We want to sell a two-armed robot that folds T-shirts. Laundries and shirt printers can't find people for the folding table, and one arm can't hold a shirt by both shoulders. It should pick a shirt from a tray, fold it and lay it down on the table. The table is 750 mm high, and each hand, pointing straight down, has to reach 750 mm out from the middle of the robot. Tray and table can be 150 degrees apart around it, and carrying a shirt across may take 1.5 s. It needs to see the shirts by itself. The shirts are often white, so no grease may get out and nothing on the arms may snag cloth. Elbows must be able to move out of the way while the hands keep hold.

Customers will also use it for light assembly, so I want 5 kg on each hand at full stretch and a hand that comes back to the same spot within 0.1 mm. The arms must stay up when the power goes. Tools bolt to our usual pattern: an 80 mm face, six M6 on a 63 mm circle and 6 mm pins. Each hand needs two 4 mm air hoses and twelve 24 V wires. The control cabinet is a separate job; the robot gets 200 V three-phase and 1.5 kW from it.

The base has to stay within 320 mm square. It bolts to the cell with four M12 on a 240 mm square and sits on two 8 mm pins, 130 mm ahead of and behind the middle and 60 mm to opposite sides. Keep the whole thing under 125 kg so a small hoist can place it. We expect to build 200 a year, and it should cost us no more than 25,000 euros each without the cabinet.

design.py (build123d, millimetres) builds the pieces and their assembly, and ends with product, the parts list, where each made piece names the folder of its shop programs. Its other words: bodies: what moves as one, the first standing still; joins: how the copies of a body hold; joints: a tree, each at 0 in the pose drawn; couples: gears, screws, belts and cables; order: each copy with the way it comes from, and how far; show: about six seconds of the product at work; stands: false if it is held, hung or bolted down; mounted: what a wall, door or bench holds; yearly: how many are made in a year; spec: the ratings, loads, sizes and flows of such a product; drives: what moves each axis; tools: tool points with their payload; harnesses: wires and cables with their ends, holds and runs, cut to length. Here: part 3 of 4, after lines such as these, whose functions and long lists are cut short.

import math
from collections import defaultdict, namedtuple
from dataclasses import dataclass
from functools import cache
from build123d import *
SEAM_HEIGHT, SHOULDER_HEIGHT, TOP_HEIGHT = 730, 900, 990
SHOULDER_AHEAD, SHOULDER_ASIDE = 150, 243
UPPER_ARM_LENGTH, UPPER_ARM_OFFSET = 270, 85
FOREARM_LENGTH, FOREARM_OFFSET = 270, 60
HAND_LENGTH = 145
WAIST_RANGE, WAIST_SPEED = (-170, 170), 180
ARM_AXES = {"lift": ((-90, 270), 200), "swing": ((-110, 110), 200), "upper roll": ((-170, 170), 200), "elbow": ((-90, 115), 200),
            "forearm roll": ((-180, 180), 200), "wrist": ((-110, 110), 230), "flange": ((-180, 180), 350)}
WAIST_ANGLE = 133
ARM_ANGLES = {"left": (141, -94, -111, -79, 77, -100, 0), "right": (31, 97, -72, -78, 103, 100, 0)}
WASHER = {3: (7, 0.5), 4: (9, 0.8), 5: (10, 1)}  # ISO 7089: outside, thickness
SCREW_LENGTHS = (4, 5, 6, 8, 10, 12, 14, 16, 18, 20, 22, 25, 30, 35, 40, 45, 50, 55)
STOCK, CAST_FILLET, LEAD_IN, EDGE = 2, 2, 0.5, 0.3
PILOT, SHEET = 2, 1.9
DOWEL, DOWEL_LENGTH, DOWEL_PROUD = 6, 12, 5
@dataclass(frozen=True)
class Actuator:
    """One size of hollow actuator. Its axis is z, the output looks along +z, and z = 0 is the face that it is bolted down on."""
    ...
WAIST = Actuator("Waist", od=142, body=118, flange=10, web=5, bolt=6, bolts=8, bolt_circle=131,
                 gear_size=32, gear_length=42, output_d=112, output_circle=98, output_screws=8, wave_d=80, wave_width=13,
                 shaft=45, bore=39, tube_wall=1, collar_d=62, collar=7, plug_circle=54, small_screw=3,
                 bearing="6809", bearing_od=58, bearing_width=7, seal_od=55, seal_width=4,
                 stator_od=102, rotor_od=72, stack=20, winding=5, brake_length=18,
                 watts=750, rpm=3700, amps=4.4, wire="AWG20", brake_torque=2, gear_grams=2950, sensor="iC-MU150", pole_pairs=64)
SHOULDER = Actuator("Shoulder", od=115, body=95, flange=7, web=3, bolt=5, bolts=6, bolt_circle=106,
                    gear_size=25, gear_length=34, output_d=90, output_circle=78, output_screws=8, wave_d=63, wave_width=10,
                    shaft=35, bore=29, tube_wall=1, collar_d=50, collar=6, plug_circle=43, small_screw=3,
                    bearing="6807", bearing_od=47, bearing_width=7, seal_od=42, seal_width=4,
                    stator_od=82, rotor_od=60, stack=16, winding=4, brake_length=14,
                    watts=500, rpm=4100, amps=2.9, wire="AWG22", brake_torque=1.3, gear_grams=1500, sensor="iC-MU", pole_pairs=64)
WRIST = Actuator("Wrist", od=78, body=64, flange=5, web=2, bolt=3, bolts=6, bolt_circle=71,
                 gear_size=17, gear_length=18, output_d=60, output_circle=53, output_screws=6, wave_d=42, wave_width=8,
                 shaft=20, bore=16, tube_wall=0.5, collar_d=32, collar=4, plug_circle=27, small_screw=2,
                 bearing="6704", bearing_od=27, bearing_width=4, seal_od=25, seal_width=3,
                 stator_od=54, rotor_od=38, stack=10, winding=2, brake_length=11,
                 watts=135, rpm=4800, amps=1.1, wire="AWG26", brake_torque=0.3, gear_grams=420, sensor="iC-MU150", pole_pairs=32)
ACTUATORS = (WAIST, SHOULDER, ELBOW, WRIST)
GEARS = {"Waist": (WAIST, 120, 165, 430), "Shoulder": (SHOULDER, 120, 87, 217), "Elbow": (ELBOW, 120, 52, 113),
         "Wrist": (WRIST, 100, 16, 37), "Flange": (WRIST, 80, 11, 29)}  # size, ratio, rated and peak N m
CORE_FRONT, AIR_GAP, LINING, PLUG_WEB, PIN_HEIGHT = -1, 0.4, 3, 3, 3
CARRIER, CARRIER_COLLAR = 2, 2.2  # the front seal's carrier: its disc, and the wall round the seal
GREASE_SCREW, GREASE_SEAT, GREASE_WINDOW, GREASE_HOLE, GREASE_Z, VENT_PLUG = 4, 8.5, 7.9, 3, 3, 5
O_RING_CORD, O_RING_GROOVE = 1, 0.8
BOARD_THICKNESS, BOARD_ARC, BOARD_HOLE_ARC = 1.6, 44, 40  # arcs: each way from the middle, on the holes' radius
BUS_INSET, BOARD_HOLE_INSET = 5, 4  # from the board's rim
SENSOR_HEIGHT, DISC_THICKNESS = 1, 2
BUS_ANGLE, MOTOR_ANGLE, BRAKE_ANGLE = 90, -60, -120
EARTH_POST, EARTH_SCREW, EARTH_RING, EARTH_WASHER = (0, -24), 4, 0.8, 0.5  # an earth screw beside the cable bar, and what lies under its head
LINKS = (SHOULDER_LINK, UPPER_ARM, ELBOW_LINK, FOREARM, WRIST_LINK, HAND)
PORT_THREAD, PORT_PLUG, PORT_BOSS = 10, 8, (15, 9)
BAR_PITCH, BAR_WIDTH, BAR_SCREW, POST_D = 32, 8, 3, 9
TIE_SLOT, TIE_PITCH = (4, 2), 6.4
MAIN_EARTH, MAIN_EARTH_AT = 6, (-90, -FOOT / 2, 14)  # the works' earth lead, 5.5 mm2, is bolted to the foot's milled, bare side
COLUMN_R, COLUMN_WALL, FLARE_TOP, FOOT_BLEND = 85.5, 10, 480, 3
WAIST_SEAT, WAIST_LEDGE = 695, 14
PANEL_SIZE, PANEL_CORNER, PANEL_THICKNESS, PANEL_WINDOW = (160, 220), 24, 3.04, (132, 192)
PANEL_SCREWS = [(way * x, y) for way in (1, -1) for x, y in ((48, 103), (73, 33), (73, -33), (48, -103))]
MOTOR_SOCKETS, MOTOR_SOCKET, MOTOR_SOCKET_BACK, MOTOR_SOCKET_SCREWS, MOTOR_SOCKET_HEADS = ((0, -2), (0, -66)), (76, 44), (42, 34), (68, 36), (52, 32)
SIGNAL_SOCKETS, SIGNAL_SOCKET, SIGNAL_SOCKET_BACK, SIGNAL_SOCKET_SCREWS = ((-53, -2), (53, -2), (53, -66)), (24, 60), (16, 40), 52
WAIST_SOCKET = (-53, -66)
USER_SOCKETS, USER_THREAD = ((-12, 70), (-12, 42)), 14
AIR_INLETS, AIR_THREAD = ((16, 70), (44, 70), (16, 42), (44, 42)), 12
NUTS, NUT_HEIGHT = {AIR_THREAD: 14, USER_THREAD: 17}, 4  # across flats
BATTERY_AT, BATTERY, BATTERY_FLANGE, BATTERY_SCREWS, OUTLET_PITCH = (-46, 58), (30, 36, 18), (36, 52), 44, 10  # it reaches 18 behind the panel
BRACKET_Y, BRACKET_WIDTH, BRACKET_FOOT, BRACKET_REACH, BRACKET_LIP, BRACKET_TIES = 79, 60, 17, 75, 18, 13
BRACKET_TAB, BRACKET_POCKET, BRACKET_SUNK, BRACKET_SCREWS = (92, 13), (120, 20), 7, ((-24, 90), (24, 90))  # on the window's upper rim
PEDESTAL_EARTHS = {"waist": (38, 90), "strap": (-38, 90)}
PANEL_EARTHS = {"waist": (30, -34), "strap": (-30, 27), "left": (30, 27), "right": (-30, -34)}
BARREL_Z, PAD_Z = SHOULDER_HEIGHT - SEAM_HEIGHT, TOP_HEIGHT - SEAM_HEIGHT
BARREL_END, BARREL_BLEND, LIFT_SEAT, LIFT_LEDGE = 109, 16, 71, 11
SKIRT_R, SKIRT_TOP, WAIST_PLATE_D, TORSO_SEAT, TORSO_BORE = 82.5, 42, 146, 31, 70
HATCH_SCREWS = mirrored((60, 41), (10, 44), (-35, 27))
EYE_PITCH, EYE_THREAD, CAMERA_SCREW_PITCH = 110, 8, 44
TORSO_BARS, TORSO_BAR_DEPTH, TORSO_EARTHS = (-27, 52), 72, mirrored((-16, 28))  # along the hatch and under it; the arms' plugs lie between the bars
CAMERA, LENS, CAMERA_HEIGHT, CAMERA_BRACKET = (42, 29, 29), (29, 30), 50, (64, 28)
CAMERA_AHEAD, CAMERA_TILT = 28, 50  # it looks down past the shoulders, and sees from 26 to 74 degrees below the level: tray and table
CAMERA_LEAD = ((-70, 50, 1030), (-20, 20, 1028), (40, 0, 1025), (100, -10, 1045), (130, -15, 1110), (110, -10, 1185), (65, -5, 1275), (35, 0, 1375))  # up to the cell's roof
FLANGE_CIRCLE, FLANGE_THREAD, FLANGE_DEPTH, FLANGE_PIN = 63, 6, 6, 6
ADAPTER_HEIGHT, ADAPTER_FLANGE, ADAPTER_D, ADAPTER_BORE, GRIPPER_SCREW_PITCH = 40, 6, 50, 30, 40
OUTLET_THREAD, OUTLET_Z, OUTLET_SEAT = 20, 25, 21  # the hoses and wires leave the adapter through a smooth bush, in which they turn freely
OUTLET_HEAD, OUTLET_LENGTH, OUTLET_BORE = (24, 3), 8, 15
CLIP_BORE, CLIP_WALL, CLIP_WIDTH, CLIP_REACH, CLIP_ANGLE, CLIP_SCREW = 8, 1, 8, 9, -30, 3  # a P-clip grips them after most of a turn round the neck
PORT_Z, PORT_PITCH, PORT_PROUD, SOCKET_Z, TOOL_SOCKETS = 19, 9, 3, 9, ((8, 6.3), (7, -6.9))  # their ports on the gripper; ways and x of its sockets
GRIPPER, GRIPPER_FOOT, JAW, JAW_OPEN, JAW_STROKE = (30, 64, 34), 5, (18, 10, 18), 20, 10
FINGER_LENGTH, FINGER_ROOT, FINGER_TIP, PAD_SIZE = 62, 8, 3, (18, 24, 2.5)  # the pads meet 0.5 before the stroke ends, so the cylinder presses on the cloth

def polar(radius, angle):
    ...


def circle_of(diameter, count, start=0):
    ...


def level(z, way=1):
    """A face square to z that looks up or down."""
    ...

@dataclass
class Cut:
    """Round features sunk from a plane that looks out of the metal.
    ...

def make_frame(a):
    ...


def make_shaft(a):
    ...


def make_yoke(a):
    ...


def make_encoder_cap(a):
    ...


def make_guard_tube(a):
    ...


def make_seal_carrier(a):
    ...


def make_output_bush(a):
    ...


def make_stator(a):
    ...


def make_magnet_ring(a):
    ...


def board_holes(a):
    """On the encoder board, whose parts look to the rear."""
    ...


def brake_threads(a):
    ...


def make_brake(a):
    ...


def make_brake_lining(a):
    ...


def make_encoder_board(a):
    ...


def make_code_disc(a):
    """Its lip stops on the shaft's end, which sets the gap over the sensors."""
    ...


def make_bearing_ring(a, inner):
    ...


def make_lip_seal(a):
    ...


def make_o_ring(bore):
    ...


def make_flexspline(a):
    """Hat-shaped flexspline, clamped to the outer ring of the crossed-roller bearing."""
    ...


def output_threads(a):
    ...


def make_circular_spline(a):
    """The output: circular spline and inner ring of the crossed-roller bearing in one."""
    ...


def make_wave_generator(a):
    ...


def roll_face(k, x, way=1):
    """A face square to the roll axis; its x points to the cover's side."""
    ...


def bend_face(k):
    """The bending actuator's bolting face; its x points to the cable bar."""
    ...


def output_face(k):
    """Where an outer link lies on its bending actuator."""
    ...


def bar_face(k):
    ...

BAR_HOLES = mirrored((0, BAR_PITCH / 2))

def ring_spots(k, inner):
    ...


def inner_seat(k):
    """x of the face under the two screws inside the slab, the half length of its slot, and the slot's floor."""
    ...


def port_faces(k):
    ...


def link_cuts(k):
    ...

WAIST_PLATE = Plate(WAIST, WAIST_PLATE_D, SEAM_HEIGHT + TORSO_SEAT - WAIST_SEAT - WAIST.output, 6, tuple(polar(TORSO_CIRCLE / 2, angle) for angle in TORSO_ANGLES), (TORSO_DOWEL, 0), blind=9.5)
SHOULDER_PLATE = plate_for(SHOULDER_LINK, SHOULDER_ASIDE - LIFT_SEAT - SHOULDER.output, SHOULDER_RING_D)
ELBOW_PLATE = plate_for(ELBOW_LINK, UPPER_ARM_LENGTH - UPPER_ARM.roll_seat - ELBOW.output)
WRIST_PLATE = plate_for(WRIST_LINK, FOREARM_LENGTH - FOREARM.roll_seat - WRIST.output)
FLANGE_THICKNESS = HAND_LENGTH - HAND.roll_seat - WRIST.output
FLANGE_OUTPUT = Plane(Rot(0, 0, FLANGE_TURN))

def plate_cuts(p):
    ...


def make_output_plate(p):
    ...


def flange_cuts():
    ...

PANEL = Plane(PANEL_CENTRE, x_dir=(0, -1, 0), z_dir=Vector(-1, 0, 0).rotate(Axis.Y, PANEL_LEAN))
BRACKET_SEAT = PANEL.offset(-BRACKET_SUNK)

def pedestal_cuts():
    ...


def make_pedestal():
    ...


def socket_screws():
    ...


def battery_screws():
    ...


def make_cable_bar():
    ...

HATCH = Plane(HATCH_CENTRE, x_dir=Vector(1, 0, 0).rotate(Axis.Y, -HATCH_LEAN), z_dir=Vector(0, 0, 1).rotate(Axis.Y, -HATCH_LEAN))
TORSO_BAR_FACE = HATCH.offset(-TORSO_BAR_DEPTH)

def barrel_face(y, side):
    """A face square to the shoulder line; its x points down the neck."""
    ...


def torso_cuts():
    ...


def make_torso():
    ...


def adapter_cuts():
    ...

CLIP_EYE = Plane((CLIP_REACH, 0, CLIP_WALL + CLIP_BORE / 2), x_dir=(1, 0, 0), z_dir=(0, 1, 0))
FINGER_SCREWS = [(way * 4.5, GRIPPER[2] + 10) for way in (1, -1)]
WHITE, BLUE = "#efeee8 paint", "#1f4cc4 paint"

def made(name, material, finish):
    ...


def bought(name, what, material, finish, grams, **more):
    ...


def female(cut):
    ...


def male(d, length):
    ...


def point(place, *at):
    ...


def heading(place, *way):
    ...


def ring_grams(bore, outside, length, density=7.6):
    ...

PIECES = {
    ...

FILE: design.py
    **bought("Signal socket", "rectangular panel connector, 24 pins with two spring terminals each, 50 V 5 A, keyed shell, with coding pins", "zinc", "grey paint", 50),
    **bought("Motor lead socket", "Nano-Fit panel receptacle, 4 pins, 250 V 6 A", "PBT-GF30 V0", "black plastic", 1),
    **bought("Cable bush", f"male conduit bush M{OUTLET_THREAD}x1.5, nylon, with a rounded mouth", "PA6", "black plastic", 2, threads=male(OUTLET_THREAD, OUTLET_LENGTH)),
    **bought("Cable clip", f"nylon P-clip {CLIP_BORE} mm for an M{CLIP_SCREW} screw", "PA6", "black plastic", 0.5),
    **bought("Port plug", "taper screw plug DIN 906 M10x1", "mild steel S235", "zinc steel", 4, threads=male(PORT_THREAD, PORT_PLUG)),
    **bought("User socket", "round panel connector Hirose LF10WBRB-12P", "zinc", "nickel", 14, threads=male(USER_THREAD, 10)),
    **bought("Air inlet", "bulkhead union PT3/8 to 4 mm hose", "brass C360", "nickel", 32, threads=male(AIR_THREAD, 10)),
    **bought("User socket nut", f"panel nut M{USER_THREAD}x1", "brass C360", "nickel", 3, threads=female(Cut("drill", level(NUT_HEIGHT), USER_THREAD, NUT_HEIGHT))),
    **bought("Air inlet nut", f"panel nut M{AIR_THREAD}x1", "brass C360", "nickel", 2, threads=female(Cut("drill", level(NUT_HEIGHT), AIR_THREAD, NUT_HEIGHT))),
    **bought("Encoder battery", "primary lithium battery 3.6 V 2.4 Ah with protection diode and fuse, in a closed panel holder with a lid in front and three outlets behind", "ABS", "black plastic", 40),
    **bought("Lifting eye", "eye bolt DIN 580 M8", "steel C45", "zinc steel", 50, threads=male(EYE_THREAD, 13)),
    **bought("Camera", "USB camera 29 x 29 with a 6 mm lens (62 x 48 degrees) and screw-lock socket, 5 V 3 W", "aluminium 6061-T6", "black paint", 130, threads=female(Cut("drill", level(0, -1), 3, 5, circle_of(18, 2)))),
    **bought("Gripper body", "parallel gripper, pneumatic twin cylinder 12 mm, stroke 20, rear ports, with jaw switches", "aluminium 6061-T6", "dark grey paint", 190),
    **bought("Gripper jaw", "parallel gripper, pneumatic twin cylinder 12 mm, stroke 20, rear ports, with jaw switches", "stainless steel 420", "steel", 30),
    **bought("Main earth screw", f"socket screw M{MAIN_EARTH}x12 with captive serrated washer (sems)", "bolt steel 23MnB4", "zinc steel", 6, threads=male(MAIN_EARTH, 12)),
    "Button screw": {"bought": "ISO7380 M4x8"}, "Vent plug": {"bought": f"ISO4026 M{GREASE_SCREW}x{VENT_PLUG}", "finish": "zinc steel"}, "Dowel": {"bought": "ISO2338 6x12"}}
for length in (5, 8):
    PIECES |= bought(f"Earth screw {length}", f"socket screw M{EARTH_SCREW}x{length} with captive serrated washer (sems)", "bolt steel 23MnB4", "zinc steel", 1.8, threads=male(EARTH_SCREW, length))
for k in LINKS:
    PIECES |= made(k.name, "aluminium A356", WHITE) | made(f"{k.name} cover", "aluminium A356", BLUE)
for a in ACTUATORS:
    motor, brake = f"frameless servo motor {a.stator_od} x {a.stack}, 200 V {a.watts} W at {a.rpm} rpm", f"spring-applied hollow brake 24 V {a.brake_torque} N m"
    bearing = f"ball bearing {a.bearing}ZZ {a.shaft} x {a.bearing_od} x {a.bearing_width}"
    ring = ring_grams(a.shaft, a.bearing_od, a.bearing_width, 2.7)
    PIECES |= {**made(f"{a.name} frame", "aluminium 6061-T6", "aluminium"), **made(f"{a.name} shaft", "alloy steel 42CrMo4", "steel"),
               **made(f"{a.name} yoke", "free-cutting steel 11SMnPb30", "steel"), **made(f"{a.name} encoder cap", "aluminium 6061-T6", "aluminium"),
               **made(f"{a.name} guard tube", "stainless steel 304", "stainless steel"), **made(f"{a.name} encoder board", "FR4", "green plastic"),
               **made(f"{a.name} output bush", "acetal (POM)", "white plastic"), **made(f"{a.name} seal carrier", "aluminium 6061-T6", "aluminium"),
               **bought(f"{a.name} stator", motor, "electrical steel M270-35A", "copper", ring_grams(a.rotor_od, a.stator_od, a.stack + a.winding)),
               **bought(f"{a.name} rotor", motor, "mild steel S235", "nickel", ring_grams(a.yoke_od, a.rotor_od, a.stack)),
               **bought(f"{a.name} brake", brake, "mild steel S235", "blackened steel", ring_grams(a.shaft + 7, a.body, a.brake_length, 6), threads=female(brake_threads(a))),
               **bought(f"{a.name} brake lining", brake, "phenolic laminate", "brown plastic", ring_grams(a.shaft, a.stator_od - 20, LINING, 2.5)),
               **bought(f"{a.name} code disc", f"magnetic nonius disc {a.disc_d}, {a.pole_pairs} and {a.pole_pairs - 1} pole pairs, on a steel hub", "stainless steel 430", "blackened steel",
                        ring_grams(a.tail_d, a.disc_d, DISC_THICKNESS, 6)),
               **bought(f"{a.name} bearing inner", bearing, "bearing steel 100Cr6", "steel", ring), **bought(f"{a.name} bearing outer", bearing, "bearing steel 100Cr6", "steel", ring),
               **bought(f"{a.name} lip seal", f"radial shaft seal {a.shaft} x {a.seal_od} x {a.seal_width}", "rubber FKM", "black rubber", a.shaft / 10)}
for name, (a, ratio, *_) in GEARS.items():
    gear = f"strain wave reducer size {a.gear_size}, {ratio}:1, hollow, with crossed-roller output bearing and its flange seal"
    PIECES |= {**bought(f"{name} flexspline", gear, "alloy steel 42CrMo4", "steel", 0.46 * a.gear_grams),
               **bought(f"{name} circular spline", gear, "alloy steel 42CrMo4", "steel", 0.44 * a.gear_grams, threads=female(output_threads(a))),
               **bought(f"{name} wave generator", gear, "bearing steel 100Cr6", "steel", 0.1 * a.gear_grams), **bought(f"{name} O-ring", gear, "rubber NBR", "black rubber", 1)}

# ================================================================ putting it together
# The earth screws have serrated washers and bare seats. All others go in with medium thread locker, which also seals the grease plugs; it isn't listed under the joins
# The screws of a gear's two rings are tightened to 3.5, 6.3, 10.3 and 14.5 kN (M3 to M6). With friction 0.15 and a scatter of 1.4 the outputs pass 609, 344, 167 and 60 N m
# (waist to wrist), the fixed rings 810, 351, 176 and 80. Screws whose heads bear on a casting without a washer get two thirds of that preload.
PLACES, BODIES = defaultdict(list), defaultdict(list)
JOINS, JOINTS, COUPLES, DRIVES, TOOLS, ORDER, EARTH_SCREWS, HARNESSES, FLOWS = [], [], [], [], [], [], [], [], []


def put(piece, place, body):
    PLACES[piece].append(place)
    BODIES[body].append(f"{piece}-{len(PLACES[piece])}")
    return BODIES[body][-1]


def step(copies, place, way=1, travel=110):
    """They come along the z axis of that place."""
    return {"put": copies if isinstance(copies, list) else [copies], "from": heading(place, 0, 0, way), "travel": travel}


def screws(d, most, face, spots, body, sunk=0, washers=False):
    """The longest stock screws that reach no deeper than that, with their heads or washers on the face; gives their step."""
    lift = WASHER[d][1] if washers else 0
    length = max(n for n in SCREW_LENGTHS if n <= most + lift)
    if washers:
        PIECES.update(bought(name := f"Washer screw M{d}x{length}", f"socket screw M{d}x{length}, class 10.9, with captive hardened washer (sems)", "bolt steel 23MnB4", "zinc steel",
                             ring_grams(0, d, length + 3 * d), threads=male(d, length)))
    else:
        PIECES[name := f"Screw M{d}x{length}"] = {"bought": f"ISO4762 M{d}x{length} 10.9", "finish": "zinc steel"}
    return step([put(name, face * Pos(x, y, lift), body) for x, y in spots], face, travel=length + 2 + sunk)


def over_rim(put_step, link, rise=0):
    """Its way out goes on: that far toward the link's cover side, and off past the link's round end."""
    first = [put_step["travel"] * v for v in put_step["from"]]
    return {"put": put_step["put"], "path": [first, *[heading(link, 0, 0, rise)] * (rise > 0), heading(link, -200, 0, 0)]}


def fit(piece, place, body, way=1, travel=60):
    ORDER.append(step(copy := put(piece, place, body), place, way, travel))
    return copy


@dataclass
class Drive:
    """An actuator in its place, as the harness sees it."""
    size: Actuator
    place: Location
    socket: str
    brake: str
    board: str
    built: str  # its last screw on the bench
    bolted: str  # and in its link


@dataclass
class Clamp:
    """A cable bar in its place."""
    bar: str
    place: Location
    last_screw: str
    earth: dict


def fit_actuator(joint, gear, place, output, fixed, moved, angle, travel, speed, sense=1):
    """Builds an actuator, bolts it on at place, and lists its joint. output: the frame of its output face."""
    a, ratio, rated, peak = GEARS[gear]
    fast, at = f"{joint} rotor", lambda z, way=1: place * level(z, way).location
    part = lambda piece, body, z=0, way=1: put(f"{a.name} {piece}", at(z, way), body)
    frame, stator, brake, cap = (part(piece, fixed) for piece in ("frame", "stator", "brake", "encoder cap"))
    shaft, yoke, rotor, lining, disc = (part(piece, fast) for piece in ("shaft", "yoke", "rotor", "brake lining", "code disc"))
    front, rear = ([part("bearing outer", fixed, z), part("bearing inner", fast, z)] for z in (a.hub_front - a.bearing_width, a.rear_seat - a.bearing_width))
    seal, tube, o_ring = part("lip seal", fixed, a.seal_seat), part("guard tube", fixed, a.rear - 1), put(f"{gear} O-ring", at(a.flange + O_RING_GROOVE / 2), fixed)
    board = put(f"{gear} encoder board", at(a.board_seat, -1), fixed)
    socket = put("Motor lead socket", place * Rot(0, 0, MOTOR_ANGLE) * Pos(a.socket_r, 0, a.rear), fixed)
    flex, wave, spline = put(f"{gear} flexspline", place, fixed), put(f"{gear} wave generator", place, fast), put(f"{gear} circular spline", output * Pos(0, 0, -a.output), moved)
    carrier, bush, front_seal = (put(f"{a.name} {piece}", output * level(-CARRIER, way).location, moved) for piece, way in (("seal carrier", 1), ("output bush", 1), ("lip seal", -1)))
    ORDER.extend([{"group": f"{joint} magnets", "steps": [{"put": [yoke]}, step(rotor, place, -1)]}, {"group": f"{joint} cap", "steps": [{"put": [cap]}, step(tube, place)]},
                  {"group": f"{joint} shaft", "steps": [{"put": [shaft]}, step(front, place, -1)]},
                  {"group": f"{joint} carrier", "steps": [{"put": [carrier]}, step(bush, place, -1), step(front_seal, place, -1)]}])
    ORDER.append({"group": f"{joint} actuator", "steps": [  # the shaft stands on its collar while the yoke is pressed on
        {"put": [frame]}, step(seal, place), step(stator, place, -1), step(f"@{joint} shaft", place), step(rear, place, -1),
        step(f"@{joint} magnets", place, -1), step([brake, lining], place, -1), step(socket, place, -1), step(board, place, -1),
        screws(2, 5, at(a.board_seat - BOARD_THICKNESS, -1), board_holes(a), fixed), step(disc, place, -1), step(f"@{joint} cap", place, -1),
        screws(a.small_screw, a.frame_rear - a.rear + 2 * a.small_screw + 2, at(a.rear, -1), circle_of(a.tie_circle, 3, 60), fixed),
        step([flex, spline, wave, o_ring], place),
        built := screws(a.small_screw, PLUG_WEB + a.collar, at(a.collar_top + PLUG_WEB), circle_of(a.plug_circle, 3), fast)]})
    ORDER.extend([step(f"@{joint} actuator", place), bolted := screws(a.bolt, a.ring_top + 2.4 * a.bolt, at(a.ring_top), circle_of(a.bolt_circle, a.bolts), fixed),
                  step(f"@{joint} carrier", place, travel=60)])
    JOINS.extend([[stator, frame, "glue"], [rotor, yoke, "glue"], [disc, shaft, "glue"], [tube, cap, "glue"], [front[0], frame, "glue"], [rear[0], frame, "glue"], [socket, stator, "crimp"],
                  [yoke, shaft, "press"], [seal, frame, "press"], [front_seal, carrier, "press"], [bush, carrier, "press"], [front[1], shaft, "press"], [rear[1], shaft, "glue"]])
    hinge = {"type": "hinge", "on": fixed, "at": point(place, 0, 0, a.flange), "axis": heading(place, 0, 0, sense)}
    # The controller keeps each axis in its range and the links clear of each other; padded lugs beyond the range are left out
    JOINTS.extend([{"name": joint, "moves": moved, "range": [end - angle for end in travel], **hinge}, {"name": fast, "moves": fast, **hinge}])
    COUPLES.append({"follows": fast, "drive": joint, "ratio": ratio + 1, "between": [wave, spline], "unit": True})  # the flexspline stands still
    DRIVES.append({"joint": joint, "by": [stator, rotor], "rated": rated, "peak": peak, "speed": speed, "brake": True})
    return Drive(a, place, socket, brake, board, built["put"][-1], bolted["put"][-1])


def output_screws(place, body, a, seats, washers=False):
    grip = seats["output screw holes"]
    return screws(a.bolt, grip.depth + CARRIER + 2 * a.bolt, place * grip.plane.location, grip.spots, body, washers=washers)


def fit_on_output(piece, place, body, a, seats, washers=False):
    """Lays a piece on an actuator's output and screws it down through its seats."""
    copy = fit(piece, place, body)
    ORDER.append(output_screws(place, body, a, seats, washers))
    return copy


def fit_plate(plate, place, body):
    """An output plate. The dowel that clocks the next casting is pressed in while the plate lies on the press's table, so that no press load passes the gear."""
    copy, dowel = put(f"{plate.actuator.name} plate", place, body), put("Dowel", place * Pos(*plate.dowel, plate.thickness + DOWEL_PROUD - DOWEL_LENGTH), body)
    JOINS.append([dowel, copy, "press"])
    ORDER.extend([{"group": f"{body} plate", "steps": [{"put": [copy]}, step(dowel, place, travel=60)]}, step(f"@{body} plate", place, travel=60),
                  output_screws(place, body, plate.actuator, plate_cuts(plate))])


def close_grease_ways(place, body, cuts, plug="Button screw"):
    for piece, way in ((plug, "grease port"), ("Vent plug", "grease vent")):
        fit(piece, place * cuts[way].plane.offset(-EDGE * (piece == "Vent plug")).location, body, travel=16)


def earth_point(on, face, length, body):
    """A screw of its own for a ring terminal, whose wire leaves along the face's x."""
    EARTH_SCREWS.append(step(put(f"Earth screw {length}", face * Pos(0, 0, EARTH_RING + EARTH_WASHER), body), face, travel=40))
    return {"on": on, "by": f"ring M{EARTH_SCREW}", "at": point(face), "out": heading(face, 1, 0, 0), "row": heading(face, 0, 0, 1)}


def fit_bar(casting, place, body, earth=None, link=None):
    bar = fit("Cable bar", place, body)
    fastening = screws(BAR_SCREW, 6, place * Pos(0, 0, SHEET), BAR_HOLES, body, sunk=30)
    ORDER.append(over_rim(fastening, link) if link else fastening)
    return Clamp(bar, place, fastening["put"][-1], earth and earth_point(casting, place * Pos(*earth), 8, body))


def arm_frames(side):
    """Where the six links and the flange of an arm stand."""
    lift, swing, roll, elbow, twist, wrist, flange = ARM_ANGLES[side]
    way = 1 if side == "left" else -1
    shoulder = TORSO * Plane((SHOULDER_AHEAD, way * SHOULDER_ASIDE, BARREL_Z), x_dir=(0, way, 0), z_dir=(0, 0, way)).location * Rot(lift, 0, 0)
    upper = shoulder * Rot(0, 0, swing)
    crank = upper * Rot(roll, 0, 0) * Pos(UPPER_ARM_LENGTH, -UPPER_ARM_OFFSET)
    lower = crank * Rot(0, 0, elbow - 90)
    centre = lower * Pos(FOREARM_LENGTH, FOREARM_OFFSET) * Rot(twist, 0, 0)
    hand = centre * Rot(0, 0, wrist)
    return [shoulder * Rot(0, 0, 180), upper * Rot(180, 0, 0), crank * Rot(0, 180, 0), lower, centre * Rot(0, 0, 180), hand * Rot(180, 0, 0),
            hand * Rot(flange, 0, 0) * Plane.YZ.offset(HAND_LENGTH - FLANGE_THICKNESS).location]

def fit_gripper(side, face, body):
    """Adapter, air gripper and two padded fingers on the flange's face."""
    base, flange = face * Pos(0, 0, ADAPTER_HEIGHT), f"Tool flange-{len(PLACES['Tool flange'])}"
    adapter, dowel = put("Gripper adapter", face, body), put("Dowel", face * Pos(0, FLANGE_CIRCLE / 2, -FLANGE_DEPTH + 0.5), body)
    JOINS.append([dowel, adapter, "press"])
    ORDER.extend([{"group": f"{side} adapter", "steps": [{"put": [adapter]}, step(dowel, face, -1)]}, step(f"@{side} adapter", face)])
    ORDER.append(screws(FLANGE_THREAD, ADAPTER_FLANGE + FLANGE_DEPTH, face * Pos(0, 0, ADAPTER_FLANGE), circle_of(FLANGE_CIRCLE, 6), body))
    fit("Cable bush", face * adapter_cuts()["outlet thread"].plane.location, body, travel=20)
    clip = fit("Cable clip", clip_seat := face * adapter_cuts()["clip thread"].plane.location, body, travel=20)
    ORDER.append(screws(CLIP_SCREW, 8, clip_seat * Pos(0, 0, 2 * CLIP_WALL), [(0, 0)], body))
    gripper, unit, steps = put("Gripper body", base, body), [], []
    for name, turn in ((f"{side} upper jaw", 0), (f"{side} lower jaw", 180)):
        place = base * Rot(0, 0, turn) * Pos(0, JAW_OPEN)
        inward = place * Plane.XZ.offset(FINGER_ROOT).location
        jaw, finger = put("Gripper jaw", place, name), put("Finger", place, name)
        pad = put("Finger pad", inward * Pos(0, GRIPPER[2] + 2 + FINGER_LENGTH - PAD_SIZE[1] / 2), name)
        unit.append(jaw)
        steps += [step(finger, place), screws(3, JAW[1] + FINGER_ROOT - 1, place * Pos(0, JAW[1]) * Rot(0, 0, 180) * Plane.XZ.location, FINGER_SCREWS, name), step(pad, place, travel=30)]
        JOINS.append([pad, finger, "glue"])
        JOINTS.append({"name": name, "type": "slide", "on": body, "moves": name, "at": point(place, 0, 0, GRIPPER[2] - 5), "axis": heading(place, 0, -1, 0), "range": [0, JAW_STROKE]})
        DRIVES.append({"joint": name, "by": [gripper, jaw], "rated": 45, "peak": 55, "speed": 100})
    ORDER.extend([step([gripper, *unit], base), screws(4, GRIPPER_FOOT + 7, base * Pos(0, 0, GRIPPER_FOOT), circle_of(GRIPPER_SCREW_PITCH, 2), body), *steps])
    TOOLS.append({"on": flange, "at": point(face), "payload_kg": 5})
    return gripper, base, clip, clip_seat * CLIP_EYE.location


def fit_arm(side):
    """Builds the shoulder on the torso, and the rest of the arm on the bench; gives its drives, cable bars, gripper and last screw."""
    frames, drives, bars = arm_frames(side), [], []
    bodies = ["torso", *[f"{side} {k.name.lower()}" for k in LINKS], f"{side} tool"]
    axes = [(f"{side} {name}", angle, *limits) for (name, limits), angle in zip(ARM_AXES.items(), ARM_ANGLES[side])]

    def drive(n, gear, place, output, sense=1):
        drives.append(fit_actuator(axes[n][0], gear, place, output, bodies[n], bodies[n + 1], *axes[n][1:], sense))

    seat = TORSO * barrel_face(LIFT_SEAT, 1 if side == "left" else -1).location
    for n, plate, sense in ((0, SHOULDER_PLATE, -1), (2, ELBOW_PLATE, 1), (4, WRIST_PLATE, -1)):
        (k, outer), (place, outer_place), body = LINKS[n:n + 2], frames[n:n + 2], bodies[n + 1]
        on_roll = lambda x: place * roll_face(k, x, -1).location
        output = on_roll(k.roll_seat + plate.thickness)
        drive(n, k.roll.name, seat, output)
        fit_plate(plate, output, body)
        ORDER.append(step(casting := put(k.name, place, body), output))
        for x, inner in ((k.ring_seat, False), (inner_seat(k)[0], True)):
            ORDER.append(screws(k.ring_screw, k.roll_seat - x + plate.thickness - 0.5, on_roll(x), ring_spots(k, inner), body, sunk=round(x - min(k.ports) + 8) * inner))
        close_grease_ways(output, body, plate_cuts(plate))
        for face in port_faces(k):
            fit("Port plug", place * face.location, body, travel=18)
        bars.append(fit_bar(casting, place * bar_face(k).location, body, k.earth, place))
        drive(n + 1, k.bend.name, place * bend_face(k).location, outer_place * output_face(outer).location, sense)
        if n == 0:
            first = len(ORDER)
        casting = fit_on_output(outer.name, outer_place, bodies[n + 2], k.bend, link_cuts(outer), washers=True)
        close_grease_ways(outer_place, bodies[n + 2], link_cuts(outer))
        bars.append(fit_bar(casting, outer_place * bar_face(outer).location, bodies[n + 2], outer.earth))
        seat = outer_place * roll_face(outer, outer.roll_seat).location
    drive(6, "Flange", seat, frames[6] * FLANGE_OUTPUT.location)
    fit_on_output("Tool flange", frames[6], bodies[7], WRIST, flange_cuts())
    close_grease_ways(frames[6], bodies[7], flange_cuts(), "Vent plug")
    gripper = fit_gripper(side, frames[6] * Pos(0, 0, FLANGE_THICKNESS), bodies[7])
    root, fastening, *bench = ORDER[first:]
    ORDER[first:] = [{"group": f"{side} arm", "steps": [{"put": root["put"]}, *bench]}, root | {"put": [f"@{side} arm"]}, fastening]
    return drives, bars, gripper, fastening["put"][-1]


TORSO = Rot(0, 0, WAIST_ANGLE) * Pos(0, 0, SEAM_HEIGHT)
WAIST_OUTPUT = Rot(0, 0, WAIST_ANGLE) * Pos(0, 0, WAIST_SEAT + WAIST.output)
PANEL_FACE, PANEL_BACK = PANEL.offset(PANEL_THICKNESS).location, PANEL.location * Rot(0, 180, 0)
CAMERA_FOOT = TORSO * Pos(SHOULDER_AHEAD, CAMERA_BRACKET[0] - 6 - CAMERA_SCREW_PITCH / 2, PAD_Z) * Rot(0, 0, 90)
CAMERA_SEAT = CAMERA_FOOT * Plane((-SHEET, -CAMERA_AHEAD, CAMERA_HEIGHT), x_dir=(0, *polar(-1, CAMERA_TILT)), z_dir=(-1, 0, 0)).location

ORDER.append({"put": [put("Pedestal", Location(), "base")]})
bracket = put("Harness bracket", BRACKET_SEAT.offset(SHEET).location * Pos(0, BRACKET_Y) * Rot(0, 180, -90), "base")
ORDER += [{"put": [bracket], "path": [heading(PANEL_FACE, *move) for move in ((0, 0, 3), (0, -25, 0), (0, 0, 150))]},
          screws(4, 8, BRACKET_SEAT.offset(SHEET).location, BRACKET_SCREWS, "base", sunk=BRACKET_SUNK)]
WAIST_DRIVE = fit_actuator("waist", "Waist", Pos(0, 0, WAIST_SEAT), WAIST_OUTPUT, "base", "torso", WAIST_ANGLE, WAIST_RANGE, WAIST_SPEED)
fit_plate(WAIST_PLATE, WAIST_OUTPUT, "torso")
fit("Torso", TORSO, "torso")
ORDER.append(screws(6, 18, TORSO * Pos(0, 0, SKIRT_TOP), WAIST_PLATE.spots, "torso", sunk=200))
close_grease_ways(WAIST_OUTPUT, "torso", plate_cuts(WAIST_PLATE))
TRUNK_CLAMP, ARM_CLAMP = (fit_bar("Torso-1", TORSO * TORSO_BAR_FACE.location * Pos(x, 0), "torso") for x in TORSO_BARS)
TRUNK_EARTHS = [earth_point("Torso-1", TORSO * TORSO_BAR_FACE.location * Pos(*spot) * Rot(0, 0, 180), 8, "torso") for spot in TORSO_EARTHS]
ARMS = {side: fit_arm(side) for side in ARM_ANGLES}
BASE_EARTHS = {name: earth_point("Pedestal-1", BRACKET_SEAT.location * Pos(x, y) * Rot(0, 0, 180 * (x < 0)), 8, "base") for name, (x, y) in PEDESTAL_EARTHS.items()}
ORDER += EARTH_SCREWS
fit("Main earth screw", pedestal_cuts()["main earth thread"].plane.offset(EARTH_WASHER).location, "base", travel=20)
LID_EARTHS = {name: earth_point("Connector panel-1", PANEL_BACK * Pos(-x, y) * Rot(0, 0, -90 * (name != "waist")), 5, "base") for name, (x, y) in PANEL_EARTHS.items()}
ORDER.append({"group": "panel", "steps": [
    {"put": [put("Connector panel", PANEL.location, "base")]},
    *[step([put(piece, PANEL_FACE * Pos(x, y), "base") for x, y in spots], PANEL_FACE, travel=30) for piece, spots in
      (("Motor socket", MOTOR_SOCKETS), ("Signal socket", SIGNAL_SOCKETS), ("Waist motor socket", [WAIST_SOCKET]), ("User socket", USER_SOCKETS), ("Air inlet", AIR_INLETS), ("Encoder battery", [BATTERY_AT]))],
    screws(3, 6, PANEL_FACE * Pos(0, 0, 3), [*socket_screws(), *battery_screws()], "base"),
    *[step([put(piece, PANEL_BACK * Pos(-x, y), "base") for x, y in spots], PANEL_BACK, travel=30) for piece, spots in (("User socket nut", USER_SOCKETS), ("Air inlet nut", AIR_INLETS))],
    *EARTH_SCREWS[-len(LID_EARTHS):]]})
# The panel and the covers close on a bead of liquid gasket. One lies under each seal carrier, inside the screws, and one round its grease holes.
ORDER += [step("@panel", PANEL_FACE), screws(5, 12, PANEL_FACE, PANEL_SCREWS, "base")]
fit("Torso cover", TORSO * HATCH.location, "torso")
ORDER.append(step([put("Button screw", TORSO * HATCH.location * Pos(x, y, SHEET), "torso") for x, y in HATCH_SCREWS], TORSO * HATCH.location, travel=12))
for side in ARM_ANGLES:
    for k, place in zip(LINKS, arm_frames(side)):
        rim, body = place * Pos(0, 0, k.top), f"{side} {k.name.lower()}"
        ORDER += [over_rim(step(put(f"{k.name} cover", rim, body), rim, travel=25), place),
                  over_rim(screws(k.cover_screw, k.cover_flange + 2 * k.cover_screw, rim * Pos(0, 0, k.cover_flange), k.cover_screws, body, sunk=k.crown[2] - k.top), place)]
fit("Camera bracket", CAMERA_FOOT, "torso")
ORDER.append(screws(5, 10, TORSO * Pos(0, 0, PAD_Z + SHEET), torso_cuts()["pad threads"].spots, "torso"))
fit("Camera", CAMERA_SEAT, "torso")
ORDER.append(screws(3, 6, CAMERA_SEAT * level(-SHEET, -1).location, circle_of(18, 2), "torso"))
ORDER.append(step([put("Lifting eye", TORSO * place, "torso") for place in torso_cuts()["eye threads"].places], TORSO, travel=20))

# ================================================================ wiring
# The cabinet holds the amplifiers, the brake outputs and the two-channel stop circuit, which cuts the motors and lets the brakes close.
# Rails: 200 V three-phase from one amplifier a motor (4.4, 2.9, 1.7 or 1.1 A; three times that at peak), with PE, through the arms' and the waist's motor sockets;
#        24 V 0.3 A from one output a brake, through the signal sockets;
#        5.2 V 0.5 A and a terminated RS-485 pair, whose screen is earthed in the cabinet, for each chain of encoder boards, through the signal sockets;
#        3.6 V, 10 microamps a board, from the battery, whose two leads share the signal sockets' BAT and GND contacts with that chain; it is changed with the power on;
#        twelve 24 V user wires and two air hoses to each gripper; USB 5 V to the camera.
# The pedestal is earthed at the screw on its foot, and a strap bonds the panel to it. Each motor socket's PE is bonded to the panel, both arms' to the torso,
# and every stator and link has a PE wire of its own from a motor socket.
# The fuses are in the cabinet; the cell's two 5/2 valves feed the air inlets at 5 bar, one hose to shut a gripper and one to open it.
# A trunk for each arm ends in plugs under the torso's hatch. The arm is built along its own loom, whose plugs all pass the guard tubes.
# Between the ties the fine-stranded wires and soft hoses lie loose and dusted with white PTFE powder, so that each takes the joint's twist by itself and passes it on into the loop.
# Before that, tape closes the gaps round the plugs in the encoder caps, to keep the powder off the brakes' linings.
BUS = (("+5V", "red"), ("GND", "black"), ("BAT", "orange"), ("BUS_A", "blue"), ("BUS_B", "white"), ("SCREEN", "grey"))  # in on pins 1 to 6, on from pins 12 to 7
BUS_WAYS, BOARD_AMPS = 2 * len(BUS), 0.07
BUS_SUPPLY = ("AWG26", "AWG26", "AWG30")  # loose wires on the first pins; the pair and its drain wire take the rest
FAR_FEED = BUS[:2]  # an arm's chain is fed at both ends: a second pair runs from the signal socket straight to the last board
PHASES = (("U", "red"), ("V", "white"), ("W", "black"), ("PE", "green-yellow"))
EARTH_WIRE, BOND_WIRE, STRAP_WIRE = (f"AWG{size} PTFE flex 600 V green-yellow" for size in (20, 18, 14))
ARM_POWER_PINS = len(PHASES) * len(ARM_AXES) + len(LINKS) + 2  # motors, and the earths of links, torso and panel
USER_WIRES = 12
RING_BARREL = 11
STRAP_LOOP = (((-57, 84, -22), (0, -0.4, -1)), ((-33, 2, -16), (0, 0, 1)))  # behind the panel: places and directions
WAIST_TIE = (-40, -12)  # on its encoder cap
LIFT_LEADS = ((14, 38), (72, 12))  # along the hatch and aside: their way round the plugs
# Where the loom is led over each axis: points in the link before it, and in the link after it.
# These loops give the hoses at least 2 mm of free length for each degree that the axis turns from mid-range.
LOOM_WAYS = {
    "lift": (((113, 7, 142), (140, 7, 129), (164, 7, 111), (192, 7, 118), (204, 7, 143), (190, 7, 168), (162, 15, 173)),
             ((122, 0, 3), (103, 2, 20), (93, 2, 38), (76, 0, 50))),
    "swing": (((40, -1, 63), (15, -2, 71), (-4, -1, 53)), ((-2, 0, 49), (8, -1, 67), (28, 0, 70))),
    "upper roll": (((70, -14, 64), (76, -32, 44), (80, -23, 19), (95, -4, 6)),
                   ((77, 83, -2), (58, 98, 8), (57, 118, 26), (48, 121, 51), (34, 101, 61), (33, 74, 57))),
    "elbow": (((16, 31, 60), (3, 13, 65), (-3, -1, 48)), ((-2, -2, 39), (2, 4, 56), (14, 19, 60))),
    "forearm roll": (((39, 48, 58), (47, 65, 60), (45, 79, 48), (43, 75, 30), (51, 62, 18), (67, 56, 9), (85, 58, 1)),
                     ((122, 0, -2), (103, 2, -5), (87, 8, -1), (75, 16, 10), (73, 21, 28), (82, 18, 43), (93, 5, 45), (90, -9, 34), (76, -7, 24))),
    "wrist": (((44, 0, 30), (34, 0, 44), (19, 0, 50), (4, 0, 42), (-2, 0, 26)), ((-2, -1, 34), (-7, 9, 49), (2, 23, 55), (20, 23, 54))),
    "flange": (((47, -2, 48), (56, -8, 32), (60, -6, 14), (73, -1, 1)),
               ((2, 0, 8), (1, -12, 31), (-12, -31, 41), (-37, -28, 45), (-48, -6, 44), (-39, 18, 39), (-16, 31, 35), (10, 28, 33), (28, 10, 34)))}
LOOM_STRAIGHT = (18, 16)  # it lies on the axis from this far inside an actuator's back to this far short of its gear's face
BUNDLE_RADII = (6.1, 5.8, 5.5, 5.2, 4.9, 4.7, 4.4)  # at the torso's bars and at each link's
ARM_PLUGS = {"shoulder power": ("Micro-Fit 2x3", 8, 14, -19), "elbow power": ("Micro-Fit 2x6", 8, 14, -10), "wrist power": ("Micro-Fit 2x7", 8, 14, 18),
             "signals": ("DF11 20", 4, 14, 9), "user lines": ("DF11 12", 4, 27, 0), "hose 1": ("fitting", 0, 5, 0), "hose 2": ("fitting", 0, 14, 0)}  # kind, length, aside, above the ties
POWER_PLUGS = ("shoulder power",) * 2 + ("elbow power",) * 2 + ("wrist power",) * 3  # for each axis


def pose(place, at, way):
    return Vector(point(place, *at)), Vector(heading(place, *way)).normalized()


def swing(start, end, leave=0.4, arrive=0.4):
    """Points of an easy curve between two places with their directions."""
    (a, u), (b, v) = start, end
    p, q = a + u * leave * (b - a).length, b - v * arrive * (b - a).length
    return [a * (1 - t) ** 3 + p * 3 * t * (1 - t) ** 2 + q * 3 * t * t * (1 - t) + b * t ** 3 for t in (n / 6 for n in range(7))]


def loop(start, place, spots, end):
    """Points of a curve between two places with their directions, through spots that are given in a link's frame."""
    curve = Edge.make_spline([start[0], *[Vector(point(place, *spot)) for spot in spots], end[0]], tangents=[start[1], end[1]], scale=False)
    count = math.ceil(curve.length / 9)
    return curve.positions([n / count for n in range(count + 1)])


def run(first, points, last, slack=1):
    return [first, round(sum((b - a).length for a, b in zip(points, points[1:])) + slack), *[[round(v, 1) for v in p] for p in points[1:-1]], last]


def new_harness(name, after):
    HARNESSES.append({"name": name, "after": after, "ends": {}, "holds": {}, "runs": [], "wires": [], "cables": []})
    return HARNESSES[-1]


def base_tie(harness, across):
    """On the pedestal's bracket."""
    tie = pose(BRACKET_SEAT.location, (across, BRACKET_Y + BRACKET_TIES, SHEET - BRACKET_REACH - (BUNDLE_RADII[0] if across else 3.5)), (0, 1, 0))
    harness["holds"]["base"] = {"tie": "Harness bracket-1", "at": tie[0], "along": tie[1]}
    return tie


def bar_tie(harness, name, clamp, radius, across=0, way=1, after=None):
    tie = pose(clamp.place, (0, across, SHEET + radius), (way, 0, 0))
    harness["holds"][name] = {"tie": clamp.bar, "at": tie[0], "along": tie[1], **({"after": after} if after else {})}
    return tie


def service_loop(start, spot, tie):
    """Hangs behind the panel, so that this comes off with its leads on."""
    low = pose(PANEL.location, (0.7 * spot[0], spot[1] - (50 if spot[1] > 0 else 25), -65), (0, 0, -1))
    return swing(start, low) + swing(low, tie, 0.3, 0.5)[1:]


def earth_end(harness, name, end):
    """Lists a ring terminal; gives where its wire starts."""
    harness["ends"][name] = end
    return Vector(end["at"]) + Vector(end["out"]) * RING_BARREL, Vector(end["out"])


def panel_end(harness, tie, name, copy, by, spot, depth, pins=0, columns=1, pitch=4, **more):
    start = pose(PANEL.location, (*spot, -depth), (0, 0, -1))
    harness["ends"][name] = {"on": copy, "by": by, "at": start[0], "out": start[1], "row": heading(PANEL.location, 1, 0, 0), **more}
    if pins:
        rows = math.ceil(pins / columns)
        harness["ends"][name]["pins"] = {str(n + 1): point(PANEL.location, spot[0] + pitch * (n % columns - (columns - 1) / 2), spot[1] + pitch * (n // columns - (rows - 1) / 2), -depth) for n in range(pins)}
    via = run(name, service_loop(start, spot, tie), "base")
    harness["runs"].append({"via": via, "cover": "ties"} if pins else via)


def drive_leads(harness, axis, drive, hold, start, curve, after, coiled=False, before=()):
    """The three branches to an actuator. Those into a drum reach out of its mouth to be plugged, and then lie coiled behind the actuator."""
    a = drive.size
    for what, end, radius, angle, stands in (("motor", {"on": drive.socket, "by": "Nano-Fit 4"}, a.socket_r, MOTOR_ANGLE, 7), ("brake", {"on": drive.brake, "by": "JST PH 2"}, a.socket_r, BRAKE_ANGLE, 2.4),
                                             ("encoder", {"board": drive.board, "ref": "J1"}, a.board_r - BUS_INSET, BUS_ANGLE, 1)):
        if "on" in end:
            end |= {"at": point(drive.place, *polar(radius, angle), a.rear), "out": heading(drive.place, 0, 0, -1), "row": heading(drive.place, *polar(1, angle + 90), 0)}
        plug = pose(drive.place, (*polar(radius, angle), a.rear - stands), (0, 0, 1))
        points = swing(start, plug, *curve)
        if coiled:
            way = -math.copysign(1, angle)
            coil = [pose(drive.place, (*polar(a.socket_r + 7, way * turn), a.rear - 15), (*polar(way, way * turn + 90), 0)) for turn in range(60, 331 - abs(angle), 30)]
            points = swing(start, coil[0]) + [at for at, _ in coil[1:-1]] + swing(coil[-1], plug)[::2]
        harness["ends"][f"{axis} {what}"] = end | {"after": after}
        via = run(hold, [*before, *points], f"{axis} {what}")
        harness["runs"].append({"via": via, "cover": "ties"} if coiled else via)


def motor_wires(n, axis, a):
    """n counts the axes on these sockets from 0."""
    return [[f"{axis}_{net}" if net != "PE" else net, f"power.{len(PHASES) * n + pin}", f"{axis} motor.{pin}", f"{a.wire} PTFE flex 600 V {colour}", a.amps * (net != "PE")]
            for pin, (net, colour) in enumerate(PHASES, 1)]


def brake_wires(n, axis):
    return [[f"{axis}_BRAKE{sign}", f"signal.{len(BUS) + 2 * n + pin}", f"{axis} brake.{pin}", f"AWG28 PTFE flex {colour}", 0.3] for pin, sign, colour in ((1, "+", "yellow"), (2, "-", "grey"))]


def lay_bus(harness, start, end, boards):
    """It feeds that many boards; from a board it leaves by the upper pins."""
    cores = [[net, str(BUS_WAYS + 1 - pin if "encoder" in start else pin), str(pin), colour, BOARD_AMPS * boards if pin < 3 else 0.02 * ("BUS" in net)] for pin, (net, colour) in enumerate(BUS, 1)]
    harness["wires"] += [[net, f"{start}.{out}", f"{end}.{into}", f"{size} PTFE flex {colour}", amps] for size, (net, out, into, colour, amps) in zip(BUS_SUPPLY, cores)]
    harness["cables"].append({"kind": "3x0.05 screened twisted pair with drain wire, PTFE robot cable", "d": 1.9, "from": start, "to": end, "cores": cores[len(BUS_SUPPLY):]})


def wire_panel(harness, tie, n, outlet, axes):
    """From the sockets and the battery to the first tie."""
    back, coding = 14 - PANEL_THICKNESS, f"coding pins in setting {n + 1}"
    if axes > 1:
        panel_end(harness, tie, "power", f"Motor socket-{n + 1}", "spring", MOTOR_SOCKETS[n], back, ARM_POWER_PINS, 8, keyed=coding)
    else:
        panel_end(harness, tie, "power", "Waist motor socket-1", "spring", WAIST_SOCKET, back, len(PHASES) + 2, 2, keyed="ribs in its shell, and an insert of its own")
    panel_end(harness, tie, "signal", f"Signal socket-{n + 1}", "spring", SIGNAL_SOCKETS[n], back, len(BUS) + 2 * axes + len(FAR_FEED) * (axes > 1), 3, keyed=coding)
    panel_end(harness, tie, "battery", "Encoder battery-1", "JST PH 2", (BATTERY_AT[0], BATTERY_AT[1] + OUTLET_PITCH * outlet), BATTERY[2])
    harness["wires"] += [["BAT", "battery.1", "signal.3", "AWG26 PTFE flex orange", 0.0001], ["GND", "battery.2", "signal.2", "AWG26 PTFE flex black", 0.0001]]


def wire_waist():
    """It is plugged to the actuator on the bench, and goes down the column ahead of it."""
    harness = new_harness("Waist", WAIST_DRIVE.built)
    tie = base_tie(harness, 0)
    harness["holds"]["base"]["after"] = WAIST_DRIVE.bolted
    wire_panel(harness, tie, 2, 0, 1)
    for pin, name, end, spot in ((5, "pedestal earth", BASE_EARTHS["waist"] | {"after": WAIST_DRIVE.bolted}, (80, PEDESTAL_EARTHS["waist"][1])),
                                 (6, "panel earth", LID_EARTHS["waist"], PANEL_EARTHS["waist"])):
        harness["runs"].append(run(name, service_loop(earth_end(harness, name, end), spot, tie), "base"))
        harness["wires"].append(["PE", f"power.{pin}", f"{name}.1", BOND_WIRE, 0])
    hold = pose(WAIST_DRIVE.place, (*WAIST_TIE, WAIST.rear - 3.5), (1, 0, 0))
    harness["holds"]["cap"] = {"by": "tape", "on": "Waist encoder cap-1", "at": hold[0], "along": hold[1]}  # an adhesive tie mount
    wall = pose(WAIST_DRIVE.place, (COLUMN_WALL + 6 - COLUMN_R, WAIST_TIE[1], WAIST.rear - 34), (0, 0, 1))
    harness["runs"].append({"via": run("base", swing(tie, wall) + swing(wall, hold)[1:], "cap"), "cover": "ties"})
    drive_leads(harness, "J0", WAIST_DRIVE, "cap", hold, (0.4, 0.7), WAIST_DRIVE.built)
    harness["wires"] += motor_wires(0, "J0", WAIST) + brake_wires(0, "J0")
    lay_bus(harness, "signal", "J0 encoder", 1)


def wire_strap():
    """Bonds the panel to the pedestal, whatever is plugged in; its loop lets the panel come off."""
    strap = new_harness("Earth strap", WAIST_DRIVE.bolted)
    start, (end, out) = earth_end(strap, "pedestal", BASE_EARTHS["strap"]), earth_end(strap, "panel", LID_EARTHS["strap"])
    inward, back = (pose(PANEL.location, *bend) for bend in STRAP_LOOP)
    strap["runs"].append(run("pedestal", swing(start, inward) + swing(inward, back, 0.6, 0.6)[1:] + swing(back, (end, -out))[1:], "panel"))
    strap["wires"].append(["PE", "pedestal.1", "panel.1", STRAP_WIRE, 0])


def lay_trunk(side, n, way):
    """From the panel through the waist to the torso's first bar. The lift's leads reach out of the shoulder's bore to be plugged."""
    trunk = new_harness(f"{side.title()} trunk", ARM_CLAMP.last_screw)
    tie, top = base_tie(trunk, -2 * TIE_PITCH * way), bar_tie(trunk, "torso", TRUNK_CLAMP, BUNDLE_RADII[0], TIE_PITCH * way)
    wire_panel(trunk, tie, n, way, len(ARM_AXES))
    panel_end(trunk, tie, "user", f"User socket-{n + 1}", "solder", USER_SOCKETS[n], 10 - PANEL_THICKNESS, USER_WIRES, 4, 2.4)
    for port in (1, 2):
        panel_end(trunk, tie, f"air {port}", f"Air inlet-{2 * n + port}", "fitting", AIR_INLETS[2 * n + port - 1], 10 - PANEL_THICKNESS)
    below, above = (pose(Rot(0, 0, turn) * WAIST_DRIVE.place, (0, 7 * way, z), (0, 0, 1)) for turn, z in ((WAIST_ANGLE - 40, WAIST.rear - 20), (WAIST_ANGLE, WAIST.output)))
    trunk["runs"].append(run("base", swing(tie, below, 0.2, 0.2) + swing(above, top), "torso", 6))
    beside, beyond = (pose(TORSO * TORSO_BAR_FACE.location, (x, y * way, SHEET + BUNDLE_RADII[0]), (1, 0, 0)) for x, y in LIFT_LEADS)
    lift = ARMS[side][0][0]
    drive_leads(trunk, "J1", lift, "torso", beyond, (0.35, 0.4), lift.built, before=swing(top, beside)[:-1:2] + swing(beside, beyond)[:-1:2])
    trunk["runs"].append(run("torso earth", swing(earth_end(trunk, "torso earth", TRUNK_EARTHS[n]), top, 0.6, 0.8), "torso"))
    trunk["runs"].append(run("panel earth", service_loop(earth_end(trunk, "panel earth", LID_EARTHS[side]), PANEL_EARTHS[side], tie), "base"))
    for pin, (name, wire) in enumerate((("torso earth", EARTH_WIRE), ("panel earth", BOND_WIRE)), ARM_POWER_PINS - 1):
        trunk["wires"].append(["PE", f"power.{pin}", f"{name}.1", wire, 0])
    return trunk, top


def lay_loom(side, way):
    """From the torso's second bar to the gripper. Its root is fed through the shoulder as the arm is offered up."""
    drives, bars, (gripper, base, clip, eye), mounted = ARMS[side]
    loom, ties = new_harness(f"{side.title()} arm", bars[1].last_screw), []
    for m, (clamp, radius) in enumerate(zip([ARM_CLAMP, *bars], BUNDLE_RADII)):
        after = mounted if m < 2 else clamp.last_screw
        ties.append(bar_tie(loom, f"tie {m + 1}", clamp, radius, 0 if m else TIE_PITCH * way, -1 if m % 2 else 1, after))
        if m:
            ring = earth_end(loom, f"earth {m}", clamp.earth | {"after": after})
            ahead = LINKS[m - 1].earth[0]
            points = swing(ring, (ties[m][0], ring[1])) if ahead < 0 else swing(ring, (ties[m][0], -ring[1]), *((0.6, 1.5) if ahead else (0.4, 0.8)))
            loom["runs"].append(run(f"earth {m}", points, f"tie {m + 1}"))
    ties.append(pose(eye, (0, 0, 0), (0, 0, 1)))
    loom["holds"]["clip"] = {"by": clip, "at": ties[-1][0], "along": ties[-1][1], "after": clip}
    frames = [TORSO, *arm_frames(side)]
    for m, (drive, (before, behind), hold, beyond) in enumerate(zip(drives, LOOM_WAYS.values(), loom["holds"], list(loom["holds"])[1:])):
        a, in_drum = drive.size, m in (2, 4, 6)
        rear, front = (pose(drive.place, (0, 0, z), (0, 0, 1)) for z in (a.rear + LOOM_STRAIGHT[0], a.gear_face - LOOM_STRAIGHT[1]))
        before = before if m else [(x, y * way, z) for x, y, z in before]
        loom["runs"].append(run(hold, loop(ties[m], frames[m], before, rear) + loop(front, frames[m + 1], behind, ties[m + 1]), beyond, 2))
        if m:
            drive_leads(loom, f"J{m + 1}", drive, hold, ties[m], (0.35, 0.3) if in_drum else (0.3, 0.55), mounted if m == 1 else drive.built if in_drum else drive.bolted, in_drum)
    sockets = [(f"tool {n}", f"JST GH {ways}", x, SOCKET_Z, 3.5) for n, (ways, x) in enumerate(TOOL_SOCKETS, 1)]
    for name, by, x, z, stands in (*sockets, ("port 1", "fitting", PORT_PITCH / 2, PORT_Z, 0), ("port 2", "fitting", -PORT_PITCH / 2, PORT_Z, 0)):
        at, out = pose(base, (x, -GRIPPER[1] / 2 - PORT_PROUD, z), (0, -1, 0))
        loom["ends"][name] = {"on": gripper, "by": by, "at": at, "out": out, "row": heading(base, 1, 0, 0), "after": gripper}
        loom["runs"].append(run("clip", swing(ties[-1], (at + out * stands, -out), 0.9, 0.7), name))
    return loom, ties[0]


def wire_arm(side, n, way):
    (trunk, top), (loom, root), pins = lay_trunk(side, n, way), lay_loom(side, way), defaultdict(int, signals=len(BUS))
    drives, *_, mounted = ARMS[side]
    for plug, (by, stands, aside, above) in ARM_PLUGS.items():
        for harness, other, hold, (tie, _), facing in ((trunk, loom, "torso", top, -1), (loom, trunk, "tie 1", root, 1)):
            at, out = pose(TORSO * TORSO_BAR_FACE.location, (sum(TORSO_BARS) / 2, aside * way, SHEET + BUNDLE_RADII[0] + above), (facing, 0, 0))
            harness["ends"][plug] = {"body": "torso", "by": by, "at": at, "out": out, "row": heading(TORSO, 0, 1, 0), "mates": f"{other['name']}.{plug}", "after": mounted}
            harness["runs"].append(run(plug, swing((at + out * stands, out), (tie, out)), hold, 1 if stands else 0.4))

    def connect(plug, wires):
        for net, source, target, *wire in wires:
            pins[plug] += 1
            trunk["wires"].append([net, source, f"{plug}.{pins[plug]}", *wire])
            loom["wires"].append([net, f"{plug}.{pins[plug]}", target, *wire])

    trunk["wires"] += motor_wires(0, "J1", drives[0].size) + brake_wires(0, "J1")
    lay_bus(trunk, "signal", "J1 encoder", len(drives))
    lay_bus(trunk, "J1 encoder", "signals", len(drives) - 1)
    for m, drive in enumerate(drives[1:], 1):
        connect(POWER_PLUGS[m - 1], [["PE", f"power.{len(PHASES) * len(drives) + m}", f"earth {m}.1", EARTH_WIRE, 0]])
        connect(POWER_PLUGS[m], motor_wires(m, f"J{m + 1}", drive.size))
        connect("signals", brake_wires(m, f"J{m + 1}"))
        lay_bus(loom, f"J{m} encoder" if m > 1 else "signals", f"J{m + 1} encoder", len(drives) - m)
    connect("signals", [[net, f"signal.{len(BUS) + 2 * len(drives) + pin}", f"J{len(drives)} encoder.{BUS_WAYS + 1 - pin}", f"{size} PTFE flex {colour}", BOARD_AMPS * len(drives) / 2]
                        for pin, ((net, colour), size) in enumerate(zip(FAR_FEED, BUS_SUPPLY), 1)])
    connect("user lines", [[f"USER{k + 1}", f"user.{k + 1}", f"tool {k % 2 + 1}.{k // 2 + 1}", "AWG30 PTFE flex violet", 0.1] for k in range(USER_WIRES)])
    for port, colour in ((1, "red"), (2, "blue")):
        for harness, start, end in ((trunk, "air", "hose"), (loom, "hose", "port")):
            harness["cables"].append({"kind": f"{colour} soft PU hose 4x2.5, torsion-rated", "d": 4, "from": f"{start} {port}", "to": f"{end} {port}"})
        mouth = loom["ends"][f"port {port}"]
        FLOWS.append({"of": "air", "bar": 5, "bore": 2.5, "in": point(PANEL_FACE, *AIR_INLETS[2 * n + port - 1], 13), "out": mouth["at"] - mouth["out"]})


wire_waist()
wire_strap()
wire_arm("left", 0, 1)
wire_arm("right", 1, -1)
CAMERA_PORT, CAMERA_OUT = pose(CAMERA_SEAT, (-CAMERA[0] / 2, 0, CAMERA[2] / 2), (-1, 0, 0))
CAMERA_EXIT = Vector(heading(CAMERA_SEAT, 0, -1, 0))  # an angled plug
HARNESSES.append({"name": "Camera lead", "ends": {"camera": {"on": "Camera-1", "by": "USB-C", "at": CAMERA_PORT, "out": CAMERA_OUT, "exit": CAMERA_EXIT},
                                                  "cell": {"by": "open", "at": CAMERA_LEAD[-1], "out": (0.2, 0, -1)}},
                  "runs": [run("camera", [CAMERA_PORT + CAMERA_OUT * 12 + CAMERA_EXIT * 35, *map(Vector, CAMERA_LEAD)], "cell", 6)],
                  "cables": [{"kind": "white USB robot cable, torsion-rated", "d": 6, "from": "camera", "to": "cell", "amps": 0.6}]})


def posture(seconds, waist, left, right):
    moves = {f"{side} {axis}": to - now for side, angles in (("left", left), ("right", right)) for axis, to, now in zip(ARM_AXES, angles, ARM_ANGLES[side])}
    return {"move": {"waist": waist - WAIST_ANGLE, **moves}, "seconds": seconds}


def both_arms(seconds, waist, lift, swing, roll, elbow, twist, wrist, flange):
    return posture(seconds, waist, (lift, swing, roll, elbow, twist, wrist, flange), (180 - lift, -swing, -180 - roll, elbow, 180 - twist, -wrist, -flange))


def grip(travel):
    return {"move": {f"{side} {jaw} jaw": travel for side in ARM_ANGLES for jaw in ("upper", "lower")}, "seconds": 0.3}


SHOW = [both_arms(0.9, 160, 112, -58, -70, -55, 168, -83, 53),  # down to the tray
        grip(JAW_OPEN - FINGER_ROOT - PAD_SIZE[2]),
        both_arms(0.8, 130, 39, -51, -93, -57, 131, -96, 56),  # up, spreading the shirt
        both_arms(1.4, -20, 39, -51, -93, -57, 131, -96, 56),  # round to the table
        both_arms(0.7, -20, 82, -54, -72, -39, 163, -68, 56),  # laid out
        both_arms(0.7, -20, 97, -31, -80, -60, 106, -77, 121),  # folded back
        grip(0),
        posture(1.4, WAIST_ANGLE, *ARM_ANGLES.values())]


def copies(piece, shape):
    return [place * shape for place in PLACES[piece]]


if __name__ == "__main__":
    assembly = Compound(children=[
        *copies("Pedestal", make_pedestal()),  # Pedestal
        *copies("Waist frame", make_frame(WAIST)),  # Waist frame
        *copies("Waist stator", make_stator(WAIST)),  # Waist stator
        *copies("Waist brake", make_brake(WAIST)),  # Waist brake
        *copies("Waist encoder cap", make_encoder_cap(WAIST)),  # Waist encoder cap
        *copies("Waist shaft", make_shaft(WAIST)),  # Waist shaft
        *copies("Waist yoke", make_yoke(WAIST)),  # Waist yoke
        *copies("Waist rotor", make_magnet_ring(WAIST)),  # Waist rotor
        *copies("Waist brake lining", make_brake_lining(WAIST)),  # Waist brake lining
        *copies("Waist code disc", make_code_disc(WAIST)),  # Waist code disc
        *copies("Waist bearing outer", make_bearing_ring(WAIST, inner=False)),  # Waist bearing outer
        *copies("Waist bearing inner", make_bearing_ring(WAIST, inner=True)),  # Waist bearing inner
        *copies("Waist lip seal", make_lip_seal(WAIST)),  # Waist lip seal
        *copies("Waist guard tube", make_guard_tube(WAIST)),  # Waist guard tube
        *copies("Waist encoder board", make_encoder_board(WAIST)),  # Waist encoder board
        *copies("Waist O-ring", make_o_ring(WAIST.output_d)),  # Waist O-ring
        *copies("Waist flexspline", make_flexspline(WAIST)),  # Waist flexspline
        *copies("Waist wave generator", make_wave_generator(WAIST)),  # Waist wave generator
        *copies("Waist circular spline", make_circular_spline(WAIST)),  # Waist circular spline
        *copies("Waist output bush", make_output_bush(WAIST)),  # Waist output bush
        *copies("Waist seal carrier", make_seal_carrier(WAIST)),  # Waist seal carrier
        *copies("Waist plate", make_output_plate(WAIST_PLATE)),  # Waist plate
        *copies("Torso", make_torso()),  # Torso
        *copies("Cable bar", make_cable_bar()),  # Cable bar
        *copies("Shoulder frame", make_frame(SHOULDER)),  # Shoulder frame
        *copies("Shoulder stator", make_stator(SHOULDER)),  # Shoulder stator
        *copies("Shoulder brake", make_brake(SHOULDER)),  # Shoulder brake
        *copies("Shoulder encoder cap", make_encoder_cap(SHOULDER)),  # Shoulder encoder cap

        *copies("Shoulder shaft", make_shaft(SHOULDER)),  # Shoulder shaft
        *copies("Shoulder yoke", make_yoke(SHOULDER)),  # Shoulder yoke
        *copies("Shoulder rotor", make_magnet_ring(SHOULDER)),  # Shoulder rotor
        *copies("Shoulder brake lining", make_brake_lining(SHOULDER)),  # Shoulder brake lining
        *copies("Shoulder code disc", make_code_disc(SHOULDER)),  # Shoulder code disc
        *copies("Shoulder bearing outer", make_bearing_ring(SHOULDER, inner=False)),  # Shoulder bearing outer
        *copies("Shoulder bearing inner", make_bearing_ring(SHOULDER, inner=True)),  # Shoulder bearing inner
        *copies("Shoulder lip seal", make_lip_seal(SHOULDER)),  # Shoulder lip seal
        *copies("Shoulder guard tube", make_guard_tube(SHOULDER)),  # Shoulder guard tube
        *copies("Shoulder encoder board", make_encoder_board(SHOULDER)),  # Shoulder encoder board
        *copies("Shoulder O-ring", make_o_ring(SHOULDER.output_d)),  # Shoulder O-ring
        *copies("Shoulder flexspline", make_flexspline(SHOULDER)),  # Shoulder flexspline
        *copies("Shoulder wave generator", make_wave_generator(SHOULDER)),  # Shoulder wave generator
        *copies("Shoulder circular spline", make_circular_spline(SHOULDER)),  # Shoulder circular spline
        *copies("Shoulder output bush", make_output_bush(SHOULDER)),  # Shoulder output bush
        *copies("Shoulder seal carrier", make_seal_carrier(SHOULDER)),  # Shoulder seal carrier
        *copies("Shoulder plate", make_output_plate(SHOULDER_PLATE)),  # Shoulder plate
